We build rack servers and need a 2.5-inch U.2 NVMe solid-state drive for their front bays.
Technicians change drives while the server runs, and stored data must survive a sudden loss of power.

1. Volume: 500,000 a year.
2. Capacity: 3.2 TB usable, with at least 15% more flash behind it to cover wear.
3. Outline to SFF-8201: 69.85 ±0.25 mm wide, 14.5 to 15.0 mm high, 100.45 mm long at most with the plug.
4. M3 mounting holes 14 and 90.6 mm from the plug end. The bottom ones are 61.72 mm apart across the drive and take 2.5 mm of screw. The side ones are 3.0 mm above the bottom and take 3.0 mm. A carrier uses one set or the other.
5. Plug to SFF-8639, 68 contacts, for PCIe 3.1 on four lanes. Its middle is 4.8 mm off the drive's centreline, and its tongue's middle is 3.5 mm above the bottom. It goes blind into a live backplane, with up to 60 N of push.
6. Power: 12 V, 16 W at most at full load.
7. When power fails, it must run on at full load for at least 15 ms.
8. Cooling: air at 35 °C and 2.5 m/s arrives at the end away from the plug and flows toward it. The case must stay below 70 °C at full load, without slowing the drive.
9. Drives sit side by side, so each must keep its electrical noise inside.
10. Mass: 200 g at most.
11. Cost: under 25 dollars a drive for parts and labour, not counting the controller and memory chips.
12. The maker is a metalworking and electronics assembly firm. Its mills have three axes. Final assembly must be from one side, with no hand fitting.

The designer's answer:

## What the bay and the chips demand

The standards fix the outline, the M3 holes and the plug. I make the drive 14.8 mm high, inside the 14.5 to 15.0 window, and 100.2 mm long over the plug.

- **Flash:** 3.2 TB plus 15% is 3.68 TB. Packages of 256 GB make that 15, so I use 16, eight on each face (4.10 TB).
- **Heat:** controller 3.5 W + 16 × 0.44 W + five DRAM × 0.39 W = 12.5 W. With converters and small parts, which aren't in the model yet, I allow 14 W.
- **Power loss:** 14 W × 15 ms / 0.85 efficiency = 0.25 J to store.
- **Plugging:** 60 N pushes the plug back into the drive.

## Choices that set the layout

| Question | Chosen | Alternative, and why it loses |
|---|---|---|
| Where do the chips go? | Both faces of one board | One face: flash with 2 mm gaps, controller, DRAM and capacitor cut-outs take 6,029 of 6,057 mm², leaving no room for converters |
| How does the plug meet the board? | It hangs under the board | Straddling the edge puts the underside at 3.5 − 0.8 = 2.7 mm; a 1.3 mm chip and 1.1 mm pad leave 0.3 mm for the floor |
| What stores the energy? | Two electrolytic cans, 680 µF, 35 V | Tantalum chips of 47 µF: 17 of them for 15 ms alone, far dearer, against the cost aim |
| What closes the top? | A cast cover with a thick middle | A flat 0.8 mm pressed lid stands 4.9 mm above the flash; the pad would resist heat 4.5 times as much as one of 1.1 mm |
| Which case metal? | Aluminium A380 | Zinc casts well, but is about 2.5 times as dense; the castings are roughly two thirds of the drive's 160 g, so it would pass 200 g |

## Cans taller than the space above the board

The board's underside is 6.2 mm up and its top 7.8 mm. A 10 mm can lying on it would reach 17.8 mm. Each can therefore lies in a 27 mm long cut-out in the board's edge, between the 1.7 mm inside floor and the 13.2 mm ceiling. That leaves 0.75 mm above and below, filled by 1 mm pads. Even a can 2 mm over length leaves its vent about 2 mm of room. Cranked leads relieve the solder joints, and a silicone bead ties each can to the board.

Charged to 28 V and drained to 12 V, the pair gives ½ × 1,360 µF × (28² − 12²) = 0.44 J, or 26 ms. One can gives 13 ms, which is too little.

## Getting 14 W into the air

Soft silicone gap filler, 3 W/mK, joins the chips to the castings. Under the controller, a 1.5 mm pad is squeezed to 1.1 mm: 3.5 W × 1.1 mm / (3 W/mK × 22 × 22 mm) costs 2.7 K.

Each pad has another opposite it across the board or the can, so the two pushes nearly cancel. On each side the flash and controller pads press with about 0.04 MPa × (8 × 12 × 18 + 22 × 22) mm² = 88 N. The pad behind the controller is 3 mm thick, so that it beds over the small capacitors there.

The base's underside is relieved 2 mm deep. Twelve fins run under most of the flash, at 3 mm pitch. With 1 mm crests and 17° flanks, they wet (1 + 2 × 2.09 + 0.78) / 3 = 2 times the plain area. Toward the plug, 8 × 22 studs replace the fins. The floor between them opens through both sides, so air can leave before the backplane, and 17 grooves ramp up at the end.

The cover carries fins as well. Thirteen lengthwise grooves, 2 mm wide, 3 mm deep and at 3 mm pitch, are open above and at the end where the air arrives. Closed pockets under a full-size label would leave the case at 66 to 77 °C, and the worst case would hold only to 14 × 35 / 42 = 11.7 W. It takes 42 / 35 = 1.2 times as much heat shed per kelvin. Each groove wets 7.1 mm across in place of 2, so 1,080 mm of them add 5,500 mm² to the case's 21,000 or so, which makes 1.26 times. If the grooves shed heat as well as the open faces, the worst rise then falls from 42 K to 42 / 1.26 = 33 K. The price is a label of only 36 × 10 mm, beside the fins.

## Closing the case without pressing on the board

The six case screws must not dish the cover onto the pads. Six posts in the cover meet bosses in the base, 10 mm up, so the screws clamp metal to metal. At 0.25 N·m each M2 screw pulls about 0.25 / (0.2 × 0.002) = 625 N. The contact ring is 4.2 mm outside and 3.26 mm inside, or 5.5 mm², so it carries 114 MPa, below the alloy's yield of about 160 MPa.

A lip on the cover reaches 0.8 mm into the base, with 0.15 mm of play, and covers the seam against noise. An apron closes the notch above the plug. The board touches the base on four raised seats, which also earth it.

## From the plug to the carrier

Two pegs and two soldered anchor blades hold the plug to the board. The pegs alone would see 60 / (2 × 1.54 mm²) = 19 MPa in shear.

Two 2 mm pins on the base locate the board, one in a hole and one in a slot that takes up spread across the drive. The plug is 4.8 mm off the middle, so if the pins took the whole push, the nearer would carry 60 × (29.3 + 4.8) / 58.6 = 35 N about 1 mm above its root: 35 / 0.785 mm³ = 45 MPa. Four board screws help them. The notch stands 0.25 mm behind the plug, more than the play of pegs and pins, so it carries nothing.

## Materials and processes at 500,000 a year

Milling both halves from plate would cost minutes of machine time per drive. Die casting spreads its tooling over the volume.

| Piece | Material | Process | What it asks of the shape |
|---|---|---|---|
| Base | Aluminium A380 | Die cast, trimmed, 18 holes drilled and tapped, tumbled | Draft, no undercuts; every hole square to one of four sides, for three-axis mills |
| Cover | Aluminium A380 | Die cast, trimmed, tumbled | Screw holes cored and fins cast in, so no drilling or milling |
| Board | FR4, ten layers | Etched, laminated, drilled, routed, soldered | Rounded inside corners |
| Ten pads | Silicone gap filler | Die cut from sheet | Stock thickness, round corners |
| Label | PET | Die cut | Fits a 0.1 mm recess |

Plug, chips, cans, adhesive and screws are bought. Case screws are M2 × 8 countersunk and board screws M2 × 4 pan head, all with locking patches.

## Order of assembly

1. Solder the board's top chips, then those underneath with the plug.
2. Fit and solder the cans, then stake them.
3. Stick five pads into the base and five into the cover.
4. Lower the board over the pins and drive four screws.
5. Lower the cover and drive six screws.
6. Apply the label.

The base stays put; board, cover, screws and label all arrive from above.

## Check against the brief

| Need | Verdict |
|---|---|
| 1. Volume | Not shown. Die casting suits it, but 18 tapped holes a base make 9 million a year; cycle times and the number of dies and drilling machines are still to be worked out |
| 2. Capacity | Met by chip count: 4.10 TB fitted, 28% over 3.2 TB; the board's flash buses are still to be laid |
| 3. Outline | Met as drawn: 69.85 × 14.8 × 100.2 mm, against 69.85 ±0.25, 14.5 to 15.0 and at most 100.45 mm; four side pads set the width |
| 4. Mounting | Places and depths met for either set. The holes cross, so a bottom screw has unbroken thread for only about 1.25 of its 2.5 mm, and a side and a bottom screw at one corner would collide. Whether so short a thread bears the carrier's tightening torque must be worked out before release |
| 5. Plug | Position met; first contacts lead by 0.5 mm. Push and link to be tested |
| 6. Power | Met by the sum: 14 W of the 16 W allowed |
| 7. Hold-up | Met by calculation, against 15 ms: 26 ms, and 17 ms with cans 20% low and aged by another 20% |
| 8. Case below 70 °C | Not shown, to be tested: the estimate is 60 to 68 °C, if the cover's grooves shed heat as well as the rest of the case. They must do at least 0.20 / 0.26 = 77% as well; below that the worst case passes 70 °C and the firmware would have to slow the drive, which the brief rules out. Before release a test at 14 W in air at 35 °C and 2.5 m/s must show the case below 70 °C; if it doesn't, the width and pitch of the cover's grooves must change |
| 9. Noise | To be tested; above the plug a slot of 0.3 to 0.5 mm stays open between the cover's wall and the board's edge |
| 10. Mass | Met: 160 g, against 200 g |
| 11. Cost | Not costed: parts and labour must be priced against the 25 dollars before the design is released; cast case, cored cover, single board and electrolytic cans serve it |
| 12. Maker | Met: straight holes, assembly from one side, no fitting |

The seam stays open as a question. It has no gasket, and rims and posts are meant to touch together, so casting error can leave a hairline gap behind the lip, or one under a post. The tolerance between rim and posts has to be worked out, and if noise leaks here or above the plug, the cover needs a conductive gasket. Other trade-offs remain. The base needs four drilling set-ups, the price of threads on four sides. Its rim is only 1.05 mm thick where it surrounds the lip.

design.py (build123d, millimetres) builds the pieces and their assembly, and ends with product, the parts list, where each made piece names the folder of its shop programs. Its other words: joins: how the copies of a body hold; order: each copy with the way it comes from, and how far; stands: false if it is held, hung or bolted down; mounted: what a wall, door or bench holds; part_of: the larger machine; in_place: wound, tied or threaded where it sits; yearly: how many are made in a year; spec: the ratings, loads, sizes and flows of such a product; tools: tool points with their payload.

FILE: design.py
"""2.5-inch U.2 NVMe drive. In the pieces x runs from the plug's tips, y across, z up from the base's finned face."""
from functools import cache
from math import copysign, radians, tan

from build123d import *


# Outline and mounting holes: SFF-8201, 2.5-inch drive, 14.5 to 15 mm high
LENGTH, WIDTH, HEIGHT = 100.2, 69.85, 14.8
HOLE_X, HOLE_Y, SIDE_HOLE_Z = (14, 90.6), 30.86, 3
M3, M3_LEAD_IN = 3, 3.5
BOTTOM_THREAD, SIDE_THREAD = 4, 5.6  # to the tap's tip, whose lead is two pitches; the holes cross

# Case, measured at the seam
CASE_START, CASE_W, CORNER_R, SEAM_Z = 0.3, 69.5, 3.5, 7
CASE_L, CASE_X = LENGTH - CASE_START, (LENGTH + CASE_START) / 2
BASE_DRAFT, BASE_EDGE_R = 3, 1
COVER_DRAFT, COVER_EDGE_R = 9, 2
TRIM_LAND, LAND_DRAFT = 1, 1.5  # the cover's wall starts nearly upright, so that its gate trims flush
SIDE_PAD_L, SIDE_PAD_W, SIDE_PAD_DRAFT, SIDE_PAD_BEVEL = 8, 3, 1, (1.4, 0.6)
NOTCH_L, NOTCH_W, NOTCH_R, NOTCH_DRAFT = 7.55, 43.3, 1.3, 2

# Inside of the case
WALL, BASE_SKIN, COVER_SKIN = 2.3, 1.7, 1.6
SKIRT, LEDGE_Z, LIP_H, LIP_PLAY = 1.05, 6, 0.8, 0.15  # the rims meet, and the base's skirt stands round the cover's lip
INNER_R, FLOOR_R = 1.2, 0.8
INNER_DRAFT, COVER_INNER_DRAFT, HOLE_DRAFT = 4, 6, 3
PLUG_BAY_END, CAN_BAY_W, WELL_W, APRON_T = 11.5, 11.5, 25, 1.8
BLOCK_W, POST_W, BLOCK_Y = 8.6, 6.6, 26.9
BOSS_D, BOSS_Z, BOSS_PLAY = 4.2, 10, 0.7  # the cover's posts seat on the bosses, so that the screws clamp solid metal
SEAT_W, SEAT_SHIFT, SEAT_Y = 4.6, 2, 26.3
PIN_D, PIN_X, PIN_Y, PIN_DRAFT = 2, 16.3, 29.3, 2
PEDESTAL_X, PEDESTAL_Y, FRONT_PEDESTAL_Y = (12, 40.5), 20.5, (-21.5, 17)
COVER_GROOVES, COVER_GROOVE_W, COVER_GROOVE_R = 13, 2, 0.8  # open at the far end, they leave fins above the pedestal

# Cooling relief, measured at the crests
RELIEF, FLANK, PITCH = 2, 17, 3
SPREAD = RELIEF * tan(radians(FLANK))
CREST_R, ROOT_R = 0.2, 0.3
FIELD_START, FIELD_END, LAND_Y, LAND_R = 19.8, 55.1, 18.9, 1.5
GROOVES, GROOVE_W, GROOVE_START, RAMP_END = 17, 2, 12, 15.3
STUD_COLUMNS, STUD_ROWS, STUD_X, STUD_PITCH = 8, 22, 23, 4.15
STUD_L, STUD_W, STUD_R, EDGE_STUD_FLARE = 2, 1, 0.3, 1.3
FINS, FIN_END, FIN_TAIL = 12, 95, 2.9
PANEL_X, PANEL_Y, PANEL_STEP = (56.3, 97.5), (20.1, 32.2), (86.4, 26.7)
PANEL_R, RECESS = 1.2, 0.2

# Case screws, board screws and label
M2, SCREW_L, HEAD_D, SOCKET_AF, SOCKET_DEPTH = 2, 8, 4.5, 1.3, 0.8
SCREW_INSET, SCREW_SINK, SCREW_HOLE, SCREW_THREAD = 5.5, 0.2, 2.5, 5
SCREW_X, SCREW_Y = (CASE_START + SCREW_INSET, CASE_X, LENGTH - SCREW_INSET), CASE_W / 2 - SCREW_INSET
BOARD_SCREW_L, PAN_D, PAN_H, PAN_R, CROSS, SEAT_THREAD = 4, 4, 1.6, 0.9, (2, 0.5), 3.9
LABEL_L, LABEL_W, LABEL_T, LABEL_R, LABEL_PLAY = 36, 10, 0.1, 2, 0.5
LABEL_AT = (28, 25.5)  # on the flat between two screws, beside the cover's fins

# Plug: SFF-8639, placed to SFF-8223
PLUG_Y, PLUG_Z, PLUG_W, PLUG_MOUTH = 4.8, 0.9, 42.73, 37.2
PLUG_STOP, PLUG_ROOT, PLUG_BACK, PLUG_CORNER = 5, 5.6, 7.3, 0.9
GUIDE_L, GUIDE_H, GUIDE_LEAD, CHANNEL_W, CHANNEL_H = 3, 4, 0.5, 41.1, 2.4  # the channels take the socket's guide posts
TONGUE_START, TONGUE_W, TONGUE_T, TONGUE_Z, TONGUE_LEAD = 0.5, 33.43, 1.23, 3.5, 0.25
WIDE_PITCH, FINE_PITCH = 1.27, 0.8
KEY_Y, KEY_W, KEY_H = PLUG_Y - 4 * WIDE_PITCH, 5.15, 0.8
CONTACT_T, CONTACT_PROUD, LONG_TIP, SHORT_TIP, BLADE_END = 0.2, 0.03, 0.85, 1.35, 3.5
WIDE_BLADE, FINE_BLADE = (0.85, 0.55), (0.5, 0.3)  # blade and neck
FIRST_TO_MATE = "S1 S4 S7 P3 P4 P5 P6 P7 P10 P12 P13 E9 E12 E15 S8 S11 S14 S16 S19 S22 S25 S28 E19 E22".split()
FRONT_TAIL_X, BACK_TAIL_X, FOOT_L = 9.6, 7.6, 1  # solder tails
ANCHOR, ANCHOR_X, ANCHOR_SPAN, ANCHOR_PROUD = (1.6, 0.3, 3.8), 5, 40, 0.5  # blades soldered through the board
PEG_D, PEG_X, PEG_SPAN = 1.4, 6.4, 36

# Board, chips and hold-up cans
BOARD_Z, BOARD_T, BOARD_INSET, BOARD_R = 6.2, 1.6, 2.7, 1
BOARD_TOP = BOARD_Z + BOARD_T
BOARD_HOLE, PEG_HOLE, LEAD_HOLE, ANCHOR_SLOT = 2.2, 1.5, 0.9, (1.9, 0.7)
PIN_HOLE, PIN_SLOT = 2.1, 2.7
CONTROLLER, CONTROLLER_AT, CONTROLLER_WATTS = (23, 23, 1.7), (28, PLUG_Y), 3.5
FLASH, FLASH_WATTS = (12, 18, 1.3), 0.44
FLASH_COLUMNS, FLASH_PITCH, FLASH_X, FLASH_Y = 4, 14, 68.5, 10
DRAM, DRAM_WATTS = (7.5, 11, 1.2), 0.39
DRAM_PITCH, DRAM_X, DRAM_TOP_X, DRAM_Y = 9.8, 26, 28.5, -15
CAN_D, CAN_L, CAN_R, CAN_PLAY, CAN_OVER, VENT_ROOM = 10, 20, 0.5, 0.5, 2, 2  # a can may be 2 longer than its nominal size
LEAD_D, LEAD_PITCH, LEAD_REACH, LEAD_TAIL = 0.6, 5, 5, 1
LEAD_ROOM, LEAD_RISE = 3, 1.2  # between seal and board each lead is cranked up, which relieves it
CAN_X, CAN_Y, CAN_Z = 71, 26.3, (BASE_SKIN + HEIGHT - COVER_SKIN) / 2
CAN_BAY_L = LEAD_ROOM + CAN_L + CAN_OVER + VENT_ROOM
CAN_BAY_X = CAN_X - CAN_L / 2 - LEAD_ROOM + CAN_BAY_L / 2
BEAD_D, BEAD_L = 3, 16

# Pads, and the faces that squeeze them by the same share on both sides of the board
GAP_FILLER = "ceramic-filled silicone gap filler, 3 W/mK, Shore 00 15, 0.04 MPa at 30%, UL 94 V-0, adhesive on one face"
PAD_T, PAD_R, SQUEEZE = 1.5, 1, 0.4
CONTROLLER_PAD, FLASH_PAD, DRAM_PAD, CAN_PAD = (22, 22, PAD_T), (54, 38, PAD_T), (27, 11, PAD_T), (16, 6, 1)
BACKING_PAD = (*CONTROLLER_PAD[:2], 2 * PAD_T)  # behind the controller, thick enough to bed its capacitors
PAD_GAP = PAD_T - SQUEEZE
WELL_Z, FLOOR_Z = BOARD_Z - CONTROLLER[2] - PAD_GAP, BOARD_Z - FLASH[2] - PAD_GAP
BACKING_Z, PEDESTAL_Z, CEILING_Z = BOARD_TOP + 2 * PAD_GAP, BOARD_TOP + FLASH[2] + PAD_GAP, HEIGHT - COVER_SKIN


def spaced(count, pitch, middle=0):
    return [middle + (n - (count - 1) / 2) * pitch for n in range(count)]


SIDES = (-1, 1)
ON_FLOOR = (Align.CENTER, Align.CENTER, Align.MIN)
HANGING = (Align.CENTER, Align.CENTER, Align.MAX)
FROM_START = (Align.MIN, Align.CENTER)
BOTTOM_HOLES = [(x, side * HOLE_Y) for x in HOLE_X for side in SIDES]
SCREWS = [(x, side * SCREW_Y) for x in SCREW_X for side in SIDES]
SEATS = [(x - SEAT_SHIFT, side * SEAT_Y) for x in HOLE_X for side in SIDES]
M2_HOLES = ((SCREWS, BOSS_Z, SCREW_THREAD), (SEATS, BOARD_Z, SEAT_THREAD))
PINS = {(PIN_X, -PIN_Y): (PIN_HOLE, PIN_SLOT), (PIN_X, PIN_Y): (PIN_HOLE, PIN_HOLE)}  # with the board's slot and hole
ANCHORS = [(ANCHOR_X, y) for y in spaced(2, ANCHOR_SPAN, PLUG_Y)]
PEGS = [(PEG_X, y) for y in spaced(2, PEG_SPAN, PLUG_Y)]
CANS = [(CAN_X, side * CAN_Y) for side in SIDES]
LEADS = [(-CAN_L / 2 - LEAD_REACH, y) for y in spaced(2, LEAD_PITCH)]  # from the can's middle
FLASH_PLACES = [(x, side * FLASH_Y) for x in spaced(FLASH_COLUMNS, FLASH_PITCH, FLASH_X) for side in SIDES]
DRAM_UNDER, DRAM_ON_TOP = spaced(3, DRAM_PITCH, DRAM_X), spaced(2, DRAM_PITCH, DRAM_TOP_X)


def pins(letter, first, last):
    return [f"{letter}{n}" for n in range(first, last + 1)]


def row(names, middle, pitch):
    return {name: y for name, y in zip(names, spaced(len(names), pitch, middle)) if name}


# Where each of the 68 contacts lies across the tongue
WIDE_ROW = row(pins("S", 1, 7) + [None] * 4 + pins("P", 1, 15), PLUG_Y, WIDE_PITCH)
KEY_ROW = row(pins("E", 1, 6), KEY_Y, FINE_PITCH)
BACK_ROW = row(pins("E", 7, 16) + pins("S", 8, 28) + pins("E", 17, 25), PLUG_Y, FINE_PITCH)


def level(z):
    return Plane.XY.offset(z)


def edges_at(builder, z):
    return builder.edges().filter_by(Plane.XY).filter_by_position(Axis.Z, z - 0.01, z + 0.01)


def drafted(plan, height, angle):
    """Each face of a plan, extruded up (+) or down (-) with draft."""
    solids = []
    for face in plan.faces():
        with BuildPart() as part:
            extrude(face, height, dir=(0, 0, 1))
            draft(part.faces() - part.faces().filter_by(Plane.XY), Plane(face.center(), z_dir=(0, 0, height)), angle)
        solids.append(part.part)
    return solids


def outline(z, inset=0):
    with BuildSketch(level(z)) as plan:
        with Locations((CASE_X, 0)):
            RectangleRounded(CASE_L - 2 * inset, CASE_W - 2 * inset, CORNER_R - inset)
    return plan.sketch


def room(z, blocks):
    """The plan inside the walls. Each block (x, width, y) stands in from both side walls as far as y."""
    with BuildSketch(level(z)) as plan:
        with Locations((CASE_X, 0)):
            Rectangle(CASE_L - 2 * WALL, CASE_W - 2 * WALL)
        for x, width, y in blocks:
            with Locations([(x, side * CASE_W / 2) for side in SIDES]):
                Rectangle(width, CASE_W - 2 * y, mode=Mode.SUBTRACT)
        fillet(plan.vertices(), INNER_R)
    return plan.sketch


def stud(length=STUD_L, tail=0, flare=0):
    """A tapered stud or fin with its root blend; tail and flare draw its foot out in x and y."""
    root_z = RELIEF + 0.01  # the blend runs out just inside the floor
    size = (length + 2 * SPREAD + tail, STUD_W + 2 * SPREAD + abs(flare))
    with BuildSketch(level(root_z)) as foot, Locations((tail / 2, flare / 2)):
        RectangleRounded(*size, STUD_R + SPREAD)
    with BuildPart() as part:
        if tail or flare:
            with BuildSketch() as crest:
                RectangleRounded(length, STUD_W, STUD_R)
            loft([crest.sketch, foot.sketch], ruled=True)
        else:
            add(drafted(foot.sketch, -root_z, FLANK))
        with Locations((tail / 2, flare / 2, root_z)):
            Box(size[0] + 2 * ROOT_R, size[1] + 2 * ROOT_R, ROOT_R, align=ON_FLOOR)
        fillet(part.faces().filter_by(Plane.XY).sort_by(Axis.Z)[1].inner_wires()[0].edges(), ROOT_R)
        fillet(edges_at(part, 0), CREST_R)
    return part.part


def studs_and_fins():
    plain, fin = stud(), stud(FIN_END - FIELD_END, tail=FIN_TAIL)
    outer = {side: stud(flare=side * EDGE_STUD_FLARE) for side in SIDES}
    rows = [outer[-1], *[plain] * (STUD_ROWS - 2), outer[1]]
    studs = [Pos(STUD_X + column * STUD_PITCH, y) * shape
             for column in range(STUD_COLUMNS) for y, shape in zip(spaced(STUD_ROWS, PITCH), rows)]
    return studs + [Pos((FIELD_END + FIN_END) / 2, y) * fin for y in spaced(FINS, PITCH)]


def base_inside():
    """Floor, well for the controller, bays for plug and cans, rebate for the cover's lip, and the plug's notch."""
    seat_y = SEAT_Y - SEAT_W / 2
    blocks = [(x, POST_W if x == CASE_X else BLOCK_W, BLOCK_Y) for x in SCREW_X + HOLE_X]
    plan = room(LEDGE_Z, blocks + [(x - SEAT_SHIFT, SEAT_W, seat_y) for x in HOLE_X])
    with BuildSketch(level(LEDGE_Z)) as bays:
        with Locations((CASE_START + WALL, 0)):
            RectangleRounded(PLUG_BAY_END - CASE_START - WALL, 2 * seat_y, INNER_R, align=FROM_START)
        with Locations([(CAN_BAY_X, side * (CASE_W / 2 - WALL - CAN_BAY_W / 2)) for side in SIDES]):
            RectangleRounded(CAN_BAY_L, CAN_BAY_W, INNER_R)
    with BuildSketch(level(LEDGE_Z)) as well, Locations(CONTROLLER_AT):
        RectangleRounded(WELL_W, WELL_W, INNER_R)
    with BuildSketch() as notch, Locations((0, PLUG_Y)):
        RectangleRounded(2 * NOTCH_L, NOTCH_W, NOTCH_R)
    with BuildPart() as inside:
        for face, z in ((plan, FLOOR_Z), (well.sketch, WELL_Z), (bays.sketch, BASE_SKIN)):
            with BuildPart() as pocket:
                add(drafted(face, z - LEDGE_Z, INNER_DRAFT))
                fillet(edges_at(pocket, z), FLOOR_R)
        add(drafted(outline(SEAM_Z, SKIRT), LEDGE_Z - SEAM_Z, INNER_DRAFT))
        add(drafted(notch.sketch, SEAM_Z, -NOTCH_DRAFT))
    return inside.part


def base_casting():
    over = 5  # the sunken floor runs out past the sides and the far end
    with BuildSketch() as floor:
        field_y, groove_y = CASE_W / 2 + over, (GROOVES - 1) * PITCH / 2 + GROOVE_W / 2
        half = [(RAMP_END, groove_y), (FIELD_START, groove_y), (FIELD_START, field_y), (FIELD_END, field_y),
                (FIELD_END, LAND_Y), (LENGTH + over, LAND_Y)]
        Polygon(*[(x, -y) for x, y in half], *half[::-1], align=None)
        fillet(floor.vertices().filter_by_position(Axis.X, FIELD_START, LENGTH + over), LAND_R)
        with Locations((GROOVE_START, 0)), GridLocations(0, PITCH, 1, GROOVES):
            RectangleRounded(RAMP_END + GROOVE_W - GROOVE_START, GROOVE_W, STUD_R + SPREAD, align=FROM_START)
        with GridLocations(0, PITCH, 1, GROOVES - 1):  # the ribs between the grooves
            RectangleRounded(2 * FIELD_START, PITCH - GROOVE_W, STUD_R, mode=Mode.SUBTRACT)
    with BuildPart() as base:
        with Locations((CASE_X, 0)):
            Box(CASE_L + 4 * over, CASE_W + 4 * over, SEAM_Z, align=ON_FLOOR)
        add(drafted(floor.sketch, RELIEF, FLANK), mode=Mode.SUBTRACT)
        fillet(edges_at(base, RELIEF), ROOT_R)
        fillet(base.faces().sort_by(Axis.Z)[0].inner_wires()[0].edges(), CREST_R)
        with BuildSketch(Plane.XZ):  # the ramp at the head of the grooves
            Polygon((GROOVE_START, CREST_R), (RAMP_END, RELIEF), (GROOVE_START, RELIEF), align=None)
        extrude(amount=GROOVES * PITCH / 2, both=True)
        with BuildPart(mode=Mode.INTERSECT) as shell:
            add(drafted(outline(SEAM_Z), -SEAM_Z, BASE_DRAFT))
            fillet(edges_at(shell, 0), BASE_EDGE_R)
        # Bevelled pads round the side holes
        for x, y in BOTTOM_HOLES:
            with BuildSketch(level(SEAM_Z), mode=Mode.PRIVATE) as plan, Locations((x, copysign(WIDTH - SIDE_PAD_W, y) / 2)):
                Rectangle(SIDE_PAD_L, SIDE_PAD_W)
            with BuildPart() as pad:
                add(drafted(plan.sketch, -SEAM_Z, SIDE_PAD_DRAFT))
                sole = pad.faces().sort_by(Axis.Z)[0]
                chamfer(sole.edges().sort_by(Axis((0, 0, 0), (0, y, 0)))[-1], *SIDE_PAD_BEVEL, reference=sole)
        # Panels in the two lands
        with BuildSketch(mode=Mode.PRIVATE) as panels:
            (x0, x1), (y0, y1), (step_x, step_y) = PANEL_X, PANEL_Y, PANEL_STEP
            Polygon((x0, y0), (x1, y0), (x1, step_y), (step_x, step_y), (step_x, y1), (x0, y1), align=None)
            fillet(panels.vertices(), PANEL_R)
            mirror(about=Plane.XZ)
        add(drafted(panels.sketch, RECESS, FLANK), mode=Mode.SUBTRACT)
        add(base_inside(), mode=Mode.SUBTRACT)
        # Bosses for the case screws, seats for the board's earth rings, and its two pins
        for places, top, _ in M2_HOLES:
            with Locations([(x, y, LEDGE_Z) for x, y in places]):
                Cone(BOSS_D / 2 + (top - LEDGE_Z) * tan(radians(HOLE_DRAFT)), BOSS_D / 2, top - LEDGE_Z, align=ON_FLOOR)
        with BuildPart() as pilots, Locations([(x, y, LEDGE_Z) for x, y in PINS]):
            Cone(PIN_D / 2, PIN_D / 2 - (BOARD_TOP - LEDGE_Z) * tan(radians(PIN_DRAFT)), BOARD_TOP - LEDGE_Z, align=ON_FLOOR)
            fillet(edges_at(pilots, BOARD_TOP), ROOT_R)
        add(studs_and_fins(), clean=False)
    return base.part


def make_base():
    mouths = [(Location((x, y, 0)), BOTTOM_THREAD) for x, y in BOTTOM_HOLES]
    mouths += [(Location((x, side * WIDTH / 2, SIDE_HOLE_Z), (side * 90, 0, 0)), SIDE_THREAD) for x in HOLE_X for side in SIDES]
    with BuildPart() as holes:
        for mouth, depth in mouths:
            with Locations(mouth):
                Cylinder(M3 / 2, depth, align=ON_FLOOR)
                Cone(M3_LEAD_IN / 2, 0, M3_LEAD_IN / 2, align=ON_FLOOR)
        for places, top, depth in M2_HOLES:
            with Locations([(x, y, top) for x, y in places]):
                Cylinder(M2 / 2, depth, align=HANGING)
    with BuildPart() as base:
        add(base_casting(), clean=False)
        add(holes.part, clean=False, mode=Mode.SUBTRACT)
    return base.part


@cache  # one solid serves the cover and its die's core, so that their blends match
def cover_inside():
    """Room for the board, with six screw posts and a flat pedestal behind the chips' pads."""
    with BuildSketch(level(PEDESTAL_Z)) as pedestal:
        (x0, x1), (y0, y1) = PEDESTAL_X, FRONT_PEDESTAL_Y
        with Locations((x0, (y0 + y1) / 2)):
            Rectangle(x1 - x0, y1 - y0, align=FROM_START)
        with Locations((x1, 0)):
            Rectangle(LENGTH - x1, 2 * PEDESTAL_Y, align=FROM_START)
        fillet(pedestal.vertices(), ROOT_R + CREST_R)
    with BuildSketch(level(BACKING_Z)) as backing, Locations(CONTROLLER_AT):
        RectangleRounded(*CONTROLLER[:2], INNER_R)
    with BuildPart() as inside:
        add(drafted(room(SEAM_Z, [(x, POST_W, BLOCK_Y) for x in SCREW_X]), CEILING_Z - SEAM_Z, COVER_INNER_DRAFT))
        add(drafted(pedestal.sketch, CEILING_Z - PEDESTAL_Z, -COVER_INNER_DRAFT), mode=Mode.SUBTRACT)
        fillet(edges_at(inside, CEILING_Z), FLOOR_R)
        add(drafted(backing.sketch, PEDESTAL_Z - BACKING_Z, -FLANK), mode=Mode.SUBTRACT)
        add(drafted(outline(SEAM_Z, WALL), BOSS_Z - SEAM_Z, COVER_INNER_DRAFT))
        fillet(edges_at(inside, PEDESTAL_Z).sort_by(Axis.X)[-1], FLOOR_R)
        add(drafted(outline(SEAM_Z, WALL), -LIP_H, -INNER_DRAFT))
        depth = HEIGHT - SCREW_SINK - (HEAD_D - SCREW_HOLE) / 2 - BOSS_Z
        with Locations([(x, y, BOSS_Z) for x, y in SCREWS]):
            Cone(SCREW_HOLE / 2 + depth * tan(radians(COVER_INNER_DRAFT)), SCREW_HOLE / 2, depth, align=ON_FLOOR)
    return inside.part

def make_cover():
    with BuildSketch(level(SEAM_Z)) as apron, Locations((CASE_START, PLUG_Y)):
        Rectangle(APRON_T, NOTCH_W, align=FROM_START)
    with BuildSketch(level(HEIGHT)) as recess, Locations(LABEL_AT):
        RectangleRounded(LABEL_L + 2 * LABEL_PLAY, LABEL_W + 2 * LABEL_PLAY, LABEL_R + LABEL_PLAY)
    with BuildSketch(level(HEIGHT)) as plan:
        for y in spaced(COVER_GROOVES, PITCH):
            start = COVER_SKIN + (PEDESTAL_X[0] if y < FRONT_PEDESTAL_Y[1] - COVER_SKIN else PEDESTAL_X[1])
            with Locations((start, y)):  # each runs out past the far end
                RectangleRounded(LENGTH + COVER_SKIN - start, COVER_GROOVE_W, COVER_GROOVE_R, align=FROM_START)
    with BuildPart() as grooves:
        add(drafted(plan.sketch, PEDESTAL_Z + COVER_SKIN - HEIGHT, COVER_INNER_DRAFT))
        fillet(edges_at(grooves, PEDESTAL_Z + COVER_SKIN), ROOT_R)
    with BuildPart() as cover:
        add(drafted(outline(SEAM_Z), TRIM_LAND, LAND_DRAFT))
        add(drafted(cover.faces().sort_by(Axis.Z)[-1], HEIGHT - SEAM_Z - TRIM_LAND, COVER_DRAFT))
        fillet(edges_at(cover, HEIGHT), COVER_EDGE_R)
        # The lip in the base's rebate, and the apron that reaches into the notch above the plug
        add(drafted(outline(SEAM_Z, SKIRT + LIP_PLAY), -LIP_H, INNER_DRAFT))
        add(drafted(apron.sketch, -LIP_H, INNER_DRAFT))
        add(cover_inside(), mode=Mode.SUBTRACT)
        # Grooves between the fins, and seats for the label and the screw heads
        add(grooves.part, mode=Mode.SUBTRACT)
        add(drafted(recess.sketch, -LABEL_T, FLANK), mode=Mode.SUBTRACT)
        with Locations([(x, y, HEIGHT - SCREW_SINK) for x, y in SCREWS]):
            Cone(HEAD_D / 2, HEAD_D / 2 + SCREW_SINK * tan(radians(FLANK)), SCREW_SINK, align=ON_FLOOR, mode=Mode.SUBTRACT)
            Cone(SCREW_HOLE / 2, HEAD_D / 2, (HEAD_D - SCREW_HOLE) / 2, align=HANGING, mode=Mode.SUBTRACT)
    return cover.part


def make_board():
    leads = [(x + dx, y + dy) for x, y in CANS for dx, dy in LEADS]
    with BuildPart() as board:
        with BuildSketch() as plan:
            with Locations((CASE_X, 0)):
                Rectangle(CASE_L - 2 * BOARD_INSET, CASE_W - 2 * BOARD_INSET)
            with Locations([(CAN_BAY_X, side * CASE_W / 2) for side in SIDES]):  # cut-outs for the cans
                Rectangle(CAN_BAY_L, CASE_W - 2 * (CAN_Y - CAN_D / 2 - CAN_PLAY), mode=Mode.SUBTRACT)
            with Locations([(x, side * CASE_W / 2) for x in SCREW_X for side in SIDES]):  # notches for the bosses
                Rectangle(POST_W, 2 * (SCREW_INSET + BOSS_D / 2 + BOSS_PLAY), mode=Mode.SUBTRACT)
            fillet(plan.vertices(), BOARD_R)
            slot, hole = PINS
            for places, d in ((SEATS, BOARD_HOLE), (PEGS, PEG_HOLE), (leads, LEAD_HOLE), ([hole], PIN_HOLE)):
                with Locations(places):
                    Circle(d / 2, mode=Mode.SUBTRACT)
            with Locations(slot):
                SlotOverall(PIN_SLOT, PIN_HOLE, rotation=90, mode=Mode.SUBTRACT)
            with Locations(ANCHORS):
                SlotOverall(*ANCHOR_SLOT, mode=Mode.SUBTRACT)
        extrude(amount=BOARD_T)
    return board.part


def contact(tip, widths, z, tail_x):
    """A blade at height z, whose tail rises behind the plug to the board."""
    blade, neck = widths
    with BuildPart() as part:
        with BuildSketch(Plane.XZ):
            with BuildLine():
                foot_z = BOARD_Z - CONTACT_T / 2
                FilletPolyline((BLADE_END, z), (tail_x, z), (tail_x, foot_z), (tail_x + FOOT_L, foot_z), radius=1.5 * CONTACT_T)
            trace(line_width=CONTACT_T)
        extrude(amount=neck / 2, both=True)
        with BuildSketch(level(z)) as plan, Locations((tip, 0)):
            Rectangle(BLADE_END - tip, blade, align=FROM_START)
            chamfer(plan.vertices(), (blade - neck) / 2)
        extrude(amount=CONTACT_T / 2, both=True)
    return part.part


def make_plug_contacts():
    rise = TONGUE_T / 2 + CONTACT_PROUD - CONTACT_T / 2
    rows = ((WIDE_ROW, WIDE_BLADE, TONGUE_Z - rise, FRONT_TAIL_X),
            (KEY_ROW, FINE_BLADE, TONGUE_Z - rise - KEY_H, FRONT_TAIL_X),
            (BACK_ROW, FINE_BLADE, TONGUE_Z + rise, BACK_TAIL_X))
    with BuildPart() as contacts:
        for places, *form in rows:
            for tip, first in ((LONG_TIP, True), (SHORT_TIP, False)):
                if spots := [(0, y) for name, y in places.items() if (name in FIRST_TO_MATE) == first]:
                    with Locations(spots):
                        add(contact(tip, *form))
        with Locations([(x, y, BOARD_TOP + ANCHOR_PROUD) for x, y in ANCHORS]):
            Box(*ANCHOR, align=HANGING)
    return contacts.part


def make_plug():
    with BuildPart() as plug:
        # Body and guide arms
        with BuildSketch(level(PLUG_Z)) as plan, Locations((0, PLUG_Y)):
            Rectangle(PLUG_BACK, PLUG_W, align=FROM_START)
            chamfer(plan.vertices().group_by(Axis.X)[-1], PLUG_CORNER)
            RectangleRounded(2 * PLUG_STOP, PLUG_MOUTH, GUIDE_LEAD, mode=Mode.SUBTRACT)
            chamfer(plan.vertices().group_by(Axis.X)[0].sort_by(Axis.Y)[1:3], GUIDE_LEAD)
        extrude(amount=BOARD_Z - PLUG_Z)
        with Locations((0, PLUG_Y, PLUG_Z + GUIDE_H)):
            Box(2 * GUIDE_L, PLUG_W, BOARD_Z, align=ON_FLOOR, mode=Mode.SUBTRACT)
        with Locations((0, PLUG_Y, PLUG_Z + (GUIDE_H - CHANNEL_H) / 2)):  # the mouth runs on behind the lip that stops the socket
            Box(2 * PLUG_ROOT, PLUG_MOUTH, BOARD_Z, align=ON_FLOOR, mode=Mode.SUBTRACT)
        # A channel in each arm, open toward the tongue, with a funnel at its tip
        with Locations((0, PLUG_Y, PLUG_Z + GUIDE_H / 2)):
            Box(2 * PLUG_ROOT, CHANNEL_W, CHANNEL_H, mode=Mode.SUBTRACT)
        with BuildSketch(Plane.YZ), Locations((PLUG_Y, PLUG_Z + GUIDE_H / 2)):
            Rectangle(CHANNEL_W + 2 * GUIDE_LEAD, CHANNEL_H + 2 * GUIDE_LEAD)
        extrude(amount=GUIDE_LEAD, taper=45, mode=Mode.SUBTRACT)
        with Locations([(x, y, BOARD_Z) for x, y in PEGS]):
            Cylinder(PEG_D / 2, BOARD_T, align=ON_FLOOR)
        chamfer(edges_at(plug, BOARD_TOP), TONGUE_LEAD)
        # Tongue and key
        for y, z, width, thick in ((PLUG_Y, TONGUE_Z, TONGUE_W, TONGUE_T), (KEY_Y, TONGUE_Z - KEY_H / 2, KEY_W, TONGUE_T + KEY_H)):
            with BuildPart() as tongue:
                with Locations(((TONGUE_START + PLUG_ROOT) / 2, y, z)):
                    Box(PLUG_ROOT - TONGUE_START, width, thick)
                chamfer(tongue.edges().group_by(Axis.X)[0], TONGUE_LEAD)
        add(make_plug_contacts(), mode=Mode.SUBTRACT)
    return plug.part


def chip(size):
    """A package and its solder balls as one block."""
    with BuildPart() as part:
        Box(*size, align=ON_FLOOR)
    return part.part


def make_controller():
    return chip(CONTROLLER)


def make_flash():
    return chip(FLASH)


def make_dram():
    return chip(DRAM)


def make_capacitor():
    seal, edge, hole = (-CAN_L / 2 - reach for reach in (0, LEAD_ROOM, LEAD_REACH))
    with BuildPart() as lead:
        with BuildLine(Plane.XZ):
            FilletPolyline((seal, 0), (edge + LEAD_RISE, 0), (edge, LEAD_RISE), (hole, LEAD_RISE),
                           (hole, BOARD_Z - LEAD_TAIL - CAN_Z), radius=LEAD_D)
        with BuildSketch(Plane.YZ.offset(seal)):
            Circle(LEAD_D / 2)
        sweep()
    with BuildPart() as can:
        with BuildSketch(Plane.YZ):
            Circle(CAN_D / 2)
        extrude(amount=CAN_L / 2, both=True)
        fillet(can.edges().filter_by(GeomType.CIRCLE), CAN_R)
        with GridLocations(0, LEAD_PITCH, 1, 2):
            add(lead.part)
    return can.part


def make_staking():
    """A bead of adhesive between a can, whose axis is the origin, and the board's edge."""
    with BuildPart() as bead:
        with BuildSketch(Plane.YZ):
            with Locations((-CAN_D / 2 - CAN_PLAY, BOARD_TOP - CAN_Z)):
                Circle(BEAD_D / 2)
                Rectangle(BEAD_D, BOARD_T, align=(Align.MAX, Align.MAX), mode=Mode.SUBTRACT)
            Circle(CAN_D / 2, mode=Mode.SUBTRACT)
        extrude(amount=BEAD_L / 2, both=True)
    return bead.part


def sheet(length, width, thick, radius=PAD_R):
    with BuildPart() as part:
        with BuildSketch():
            RectangleRounded(length, width, radius)
        extrude(amount=thick)
    return part.part


def make_controller_pad():
    return sheet(*CONTROLLER_PAD)


def make_backing_pad():
    return sheet(*BACKING_PAD)


def make_flash_pad():
    return sheet(*FLASH_PAD)


def make_dram_pad():
    return sheet(*DRAM_PAD)


def make_capacitor_pad():
    return sheet(*CAN_PAD)


def make_label():
    return sheet(LABEL_L, LABEL_W, LABEL_T, LABEL_R)


def make_screw():
    with BuildPart() as screw:
        Cylinder(M2 / 2, SCREW_L, align=HANGING)
        Cone(M2 / 2, HEAD_D / 2, (HEAD_D - M2) / 2, align=HANGING)
        with BuildSketch():
            RegularPolygon(SOCKET_AF / 2, 6, major_radius=False)
        extrude(amount=-SOCKET_DEPTH, mode=Mode.SUBTRACT)
    return screw.part


def make_board_screw():
    with BuildPart() as screw:
        Cylinder(PAN_D / 2, PAN_H, align=ON_FLOOR)
        fillet(edges_at(screw, PAN_H), PAN_R)
        Cylinder(M2 / 2, BOARD_SCREW_L, align=HANGING)
        with BuildSketch(level(PAN_H)), PolarLocations(0, 2, angular_range=180):
            Rectangle(*CROSS)
        extrude(amount=-SOCKET_DEPTH, mode=Mode.SUBTRACT)
    return screw.part


if __name__ == "__main__":
    on_edge = Location((0, 0, WIDTH / 2), (-90, 0, 0))
    flash, dram, can, bead = make_flash(), make_dram(), make_capacitor(), make_staking()
    flash_pad, dram_pad, can_pad = make_flash_pad(), make_dram_pad(), make_capacitor_pad()
    screw, board_screw = make_screw(), make_board_screw()
    dram_rows = ((DRAM_UNDER, BOARD_Z - DRAM[2]), (DRAM_ON_TOP, BOARD_TOP))
    assembly = Compound(children=[
        on_edge * make_base(),  # Base-1
        on_edge * make_cover(),  # Cover-1
        on_edge * Location((0, 0, BOARD_Z)) * make_board(),  # Board-1
        on_edge * make_plug(),  # Plug-1
        on_edge * make_plug_contacts(),  # Plug contacts-1
        on_edge * Location((*CONTROLLER_AT, BOARD_Z - CONTROLLER[2])) * make_controller(),  # Controller-1
        *[on_edge * Location((x, y, z)) * flash for z in (BOARD_Z - FLASH[2], BOARD_TOP) for x, y in FLASH_PLACES],  # Flash
        *[on_edge * Location((x, DRAM_Y, z)) * dram for places, z in dram_rows for x in places],  # DRAM
        *[on_edge * Location((x, y, CAN_Z)) * can for x, y in CANS],  # Capacitor
        *[on_edge * Location((x, y, CAN_Z), (0, 0, turn)) * bead for (x, y), turn in zip(CANS, (180, 0))],  # Staking
        on_edge * Location((*CONTROLLER_AT, WELL_Z)) * make_controller_pad(),  # Controller pad-1
        on_edge * Location((*CONTROLLER_AT, BACKING_Z - BACKING_PAD[2])) * make_backing_pad(),  # Backing pad-1
        *[on_edge * Location((FLASH_X, 0, z)) * flash_pad for z in (FLOOR_Z, PEDESTAL_Z - PAD_T)],  # Flash pad
        *[on_edge * Location((DRAM_X, DRAM_Y, z)) * dram_pad for z in (FLOOR_Z, PEDESTAL_Z - PAD_T)],  # DRAM pad
        *[on_edge * Location((x, y, z)) * can_pad for z in (BASE_SKIN, CEILING_Z - CAN_PAD[2]) for x, y in CANS],  # Capacitor pad
        *[on_edge * Location((x, y, BOARD_TOP)) * board_screw for x, y in SEATS],  # Board screw
        *[on_edge * Location((x, y, HEIGHT - SCREW_SINK)) * screw for x, y in SCREWS],  # Screw
        on_edge * Location((*LABEL_AT, HEIGHT - LABEL_T)) * make_label(),  # Label-1
    ])


def copies(name, first, last):
    return [f"{name}-{n}" for n in range(first, last + 1)]


FROM_COVER, FROM_BASE = [0, 1, 0], [0, -1, 0]
PLUG = "U.2 plug SFF-8639, 68 contacts, right-angle surface mount, with pegs and through-hole anchors"
LOWER_PADS = ["Controller pad-1", "Flash pad-1", "DRAM pad-1", *copies("Capacitor pad", 1, 2)]
UPPER_PADS = ["Backing pad-1", "Flash pad-2", "DRAM pad-2", *copies("Capacitor pad", 3, 4)]
PAD = {"material": "silicone", "finish": "#8fa3b8 plastic"}
product = {
    "name": "2.5-inch U.2 NVMe solid-state drive, 3.2 TB",
    "yearly": 500000,
    "part_of": "server",
    "stands": False,
    "mounted": ["Base-1"],
    "pieces": {
        "Base": {"folder": "base", "material": "aluminium A380", "finish": "aluminium",
                 "threads": [{"male": False, "d": M2, "pitch": 0.4, "from": [x, y, top], "to": [x, y, top - depth]}
                             for places, top, depth in M2_HOLES for x, y in places]},
        "Cover": {"folder": "cover", "material": "aluminium A380", "finish": "aluminium"},
        "Board": {"folder": "board", "material": "FR4", "finish": "#14501e plastic"},
        "Controller pad": {"folder": "controller_pad", **PAD},
        "Backing pad": {"folder": "backing_pad", **PAD},
        "Flash pad": {"folder": "flash_pad", **PAD},
        "DRAM pad": {"folder": "dram_pad", **PAD},
        "Capacitor pad": {"folder": "capacitor_pad", **PAD},
        "Label": {"folder": "label", "material": "PET", "finish": "white plastic"},
        "Plug": {"bought": PLUG, "material": "PPS-GF40", "finish": "black plastic", "grams": 1.6},
        "Plug contacts": {"bought": PLUG, "material": "phosphor bronze", "finish": "gold"},
        "Controller": {"bought": f"NVMe controller chip BGA-484 23 x 23, {CONTROLLER_WATTS} W", "finish": "black plastic", "grams": 2.5},
        "Flash": {"bought": f"3D TLC flash chip 256 GB BGA-132 12 x 18, {FLASH_WATTS} W", "finish": "black plastic", "grams": 0.55},
        "DRAM": {"bought": f"DDR4 memory chip 8 Gb x8 FBGA-78 7.5 x 11, {DRAM_WATTS} W", "finish": "black plastic", "grams": 0.2},
        "Capacitor": {"bought": "electrolytic capacitor 680 uF 35 V 105 C, 10 x 20, formed leads", "finish": "#1c2440 plastic", "grams": 2.5},
        "Staking": {"bought": "neutral-cure silicone adhesive, dispensed", "material": "silicone", "finish": "white plastic"},
        "Board screw": {"bought": "ISO7045 M2x4 with locking patch", "finish": "zinc steel"},
        "Screw": {"bought": "ISO10642 M2x8 with locking patch", "finish": "zinc steel"},
    },
    "joins": [
        *[[part, "Board-1", "solder"] for part in ["Plug contacts-1", "Controller-1", *copies("Flash", 1, 16),
                                                   *copies("DRAM", 1, 5), *copies("Capacitor", 1, 2)]],
        *[[f"Staking-{n}", part, "glue"] for n in (1, 2) for part in ("Board-1", f"Capacitor-{n}")],
        *[[pad, "Base-1", "glue"] for pad in LOWER_PADS],
        *[[pad, "Cover-1", "glue"] for pad in [*UPPER_PADS, "Label-1"]],
    ],
    "order": [
        {"group": "board", "steps": [
            {"put": ["Board-1"]},
            {"put": [*copies("Flash", 9, 16), *copies("DRAM", 4, 5)], "from": FROM_COVER, "travel": 10},
            {"put": ["Controller-1", *copies("Flash", 1, 8), *copies("DRAM", 1, 3)], "from": FROM_BASE, "travel": 10},
            {"put": ["Plug-1", "Plug contacts-1"], "from": FROM_BASE, "travel": 10},
            {"put": copies("Capacitor", 1, 2), "from": FROM_COVER, "travel": 15},
            {"put": copies("Staking", 1, 2), "in_place": "poured"}]},
        {"group": "cover", "steps": [
            {"put": ["Cover-1"]},
            {"put": UPPER_PADS, "from": FROM_BASE, "travel": 15}]},
        {"put": ["Base-1"]},
        {"put": LOWER_PADS, "from": FROM_COVER, "travel": 15},
        {"put": ["@board"], "from": FROM_COVER, "travel": 20},
        {"put": copies("Board screw", 1, 4), "from": FROM_COVER, "travel": 15},
        {"put": ["@cover"], "from": FROM_COVER, "travel": 20},
        {"put": copies("Screw", 1, 6), "from": FROM_COVER, "travel": 20},
        {"put": ["Label-1"], "from": FROM_COVER, "travel": 10},
    ],
    "spec": {
        "size": [LENGTH, HEIGHT, WIDTH], "grams": 160, "volts": 12, "watts": 14,
        "mates": [["Base-1", "drive 2.5"]],
        # It leaves the rack in the server's carrier, by that one's lever; the tool is for the carrier's four M3 screws
        "swap": {"pull": [1, 0, 0], "grip": "Base-1", "tools": True},
        # No air enters: the server's air arrives at the far end and runs along the outside of the shut case
        "air": {"in": [1, 0, 0], "watts": 14, "rise": 15, "inlet": 35, "m_s": 2.5},
        "loads": [{"on": "Plug-1", "newtons": 60, "way": [1, 0, 0]}],
    },
}
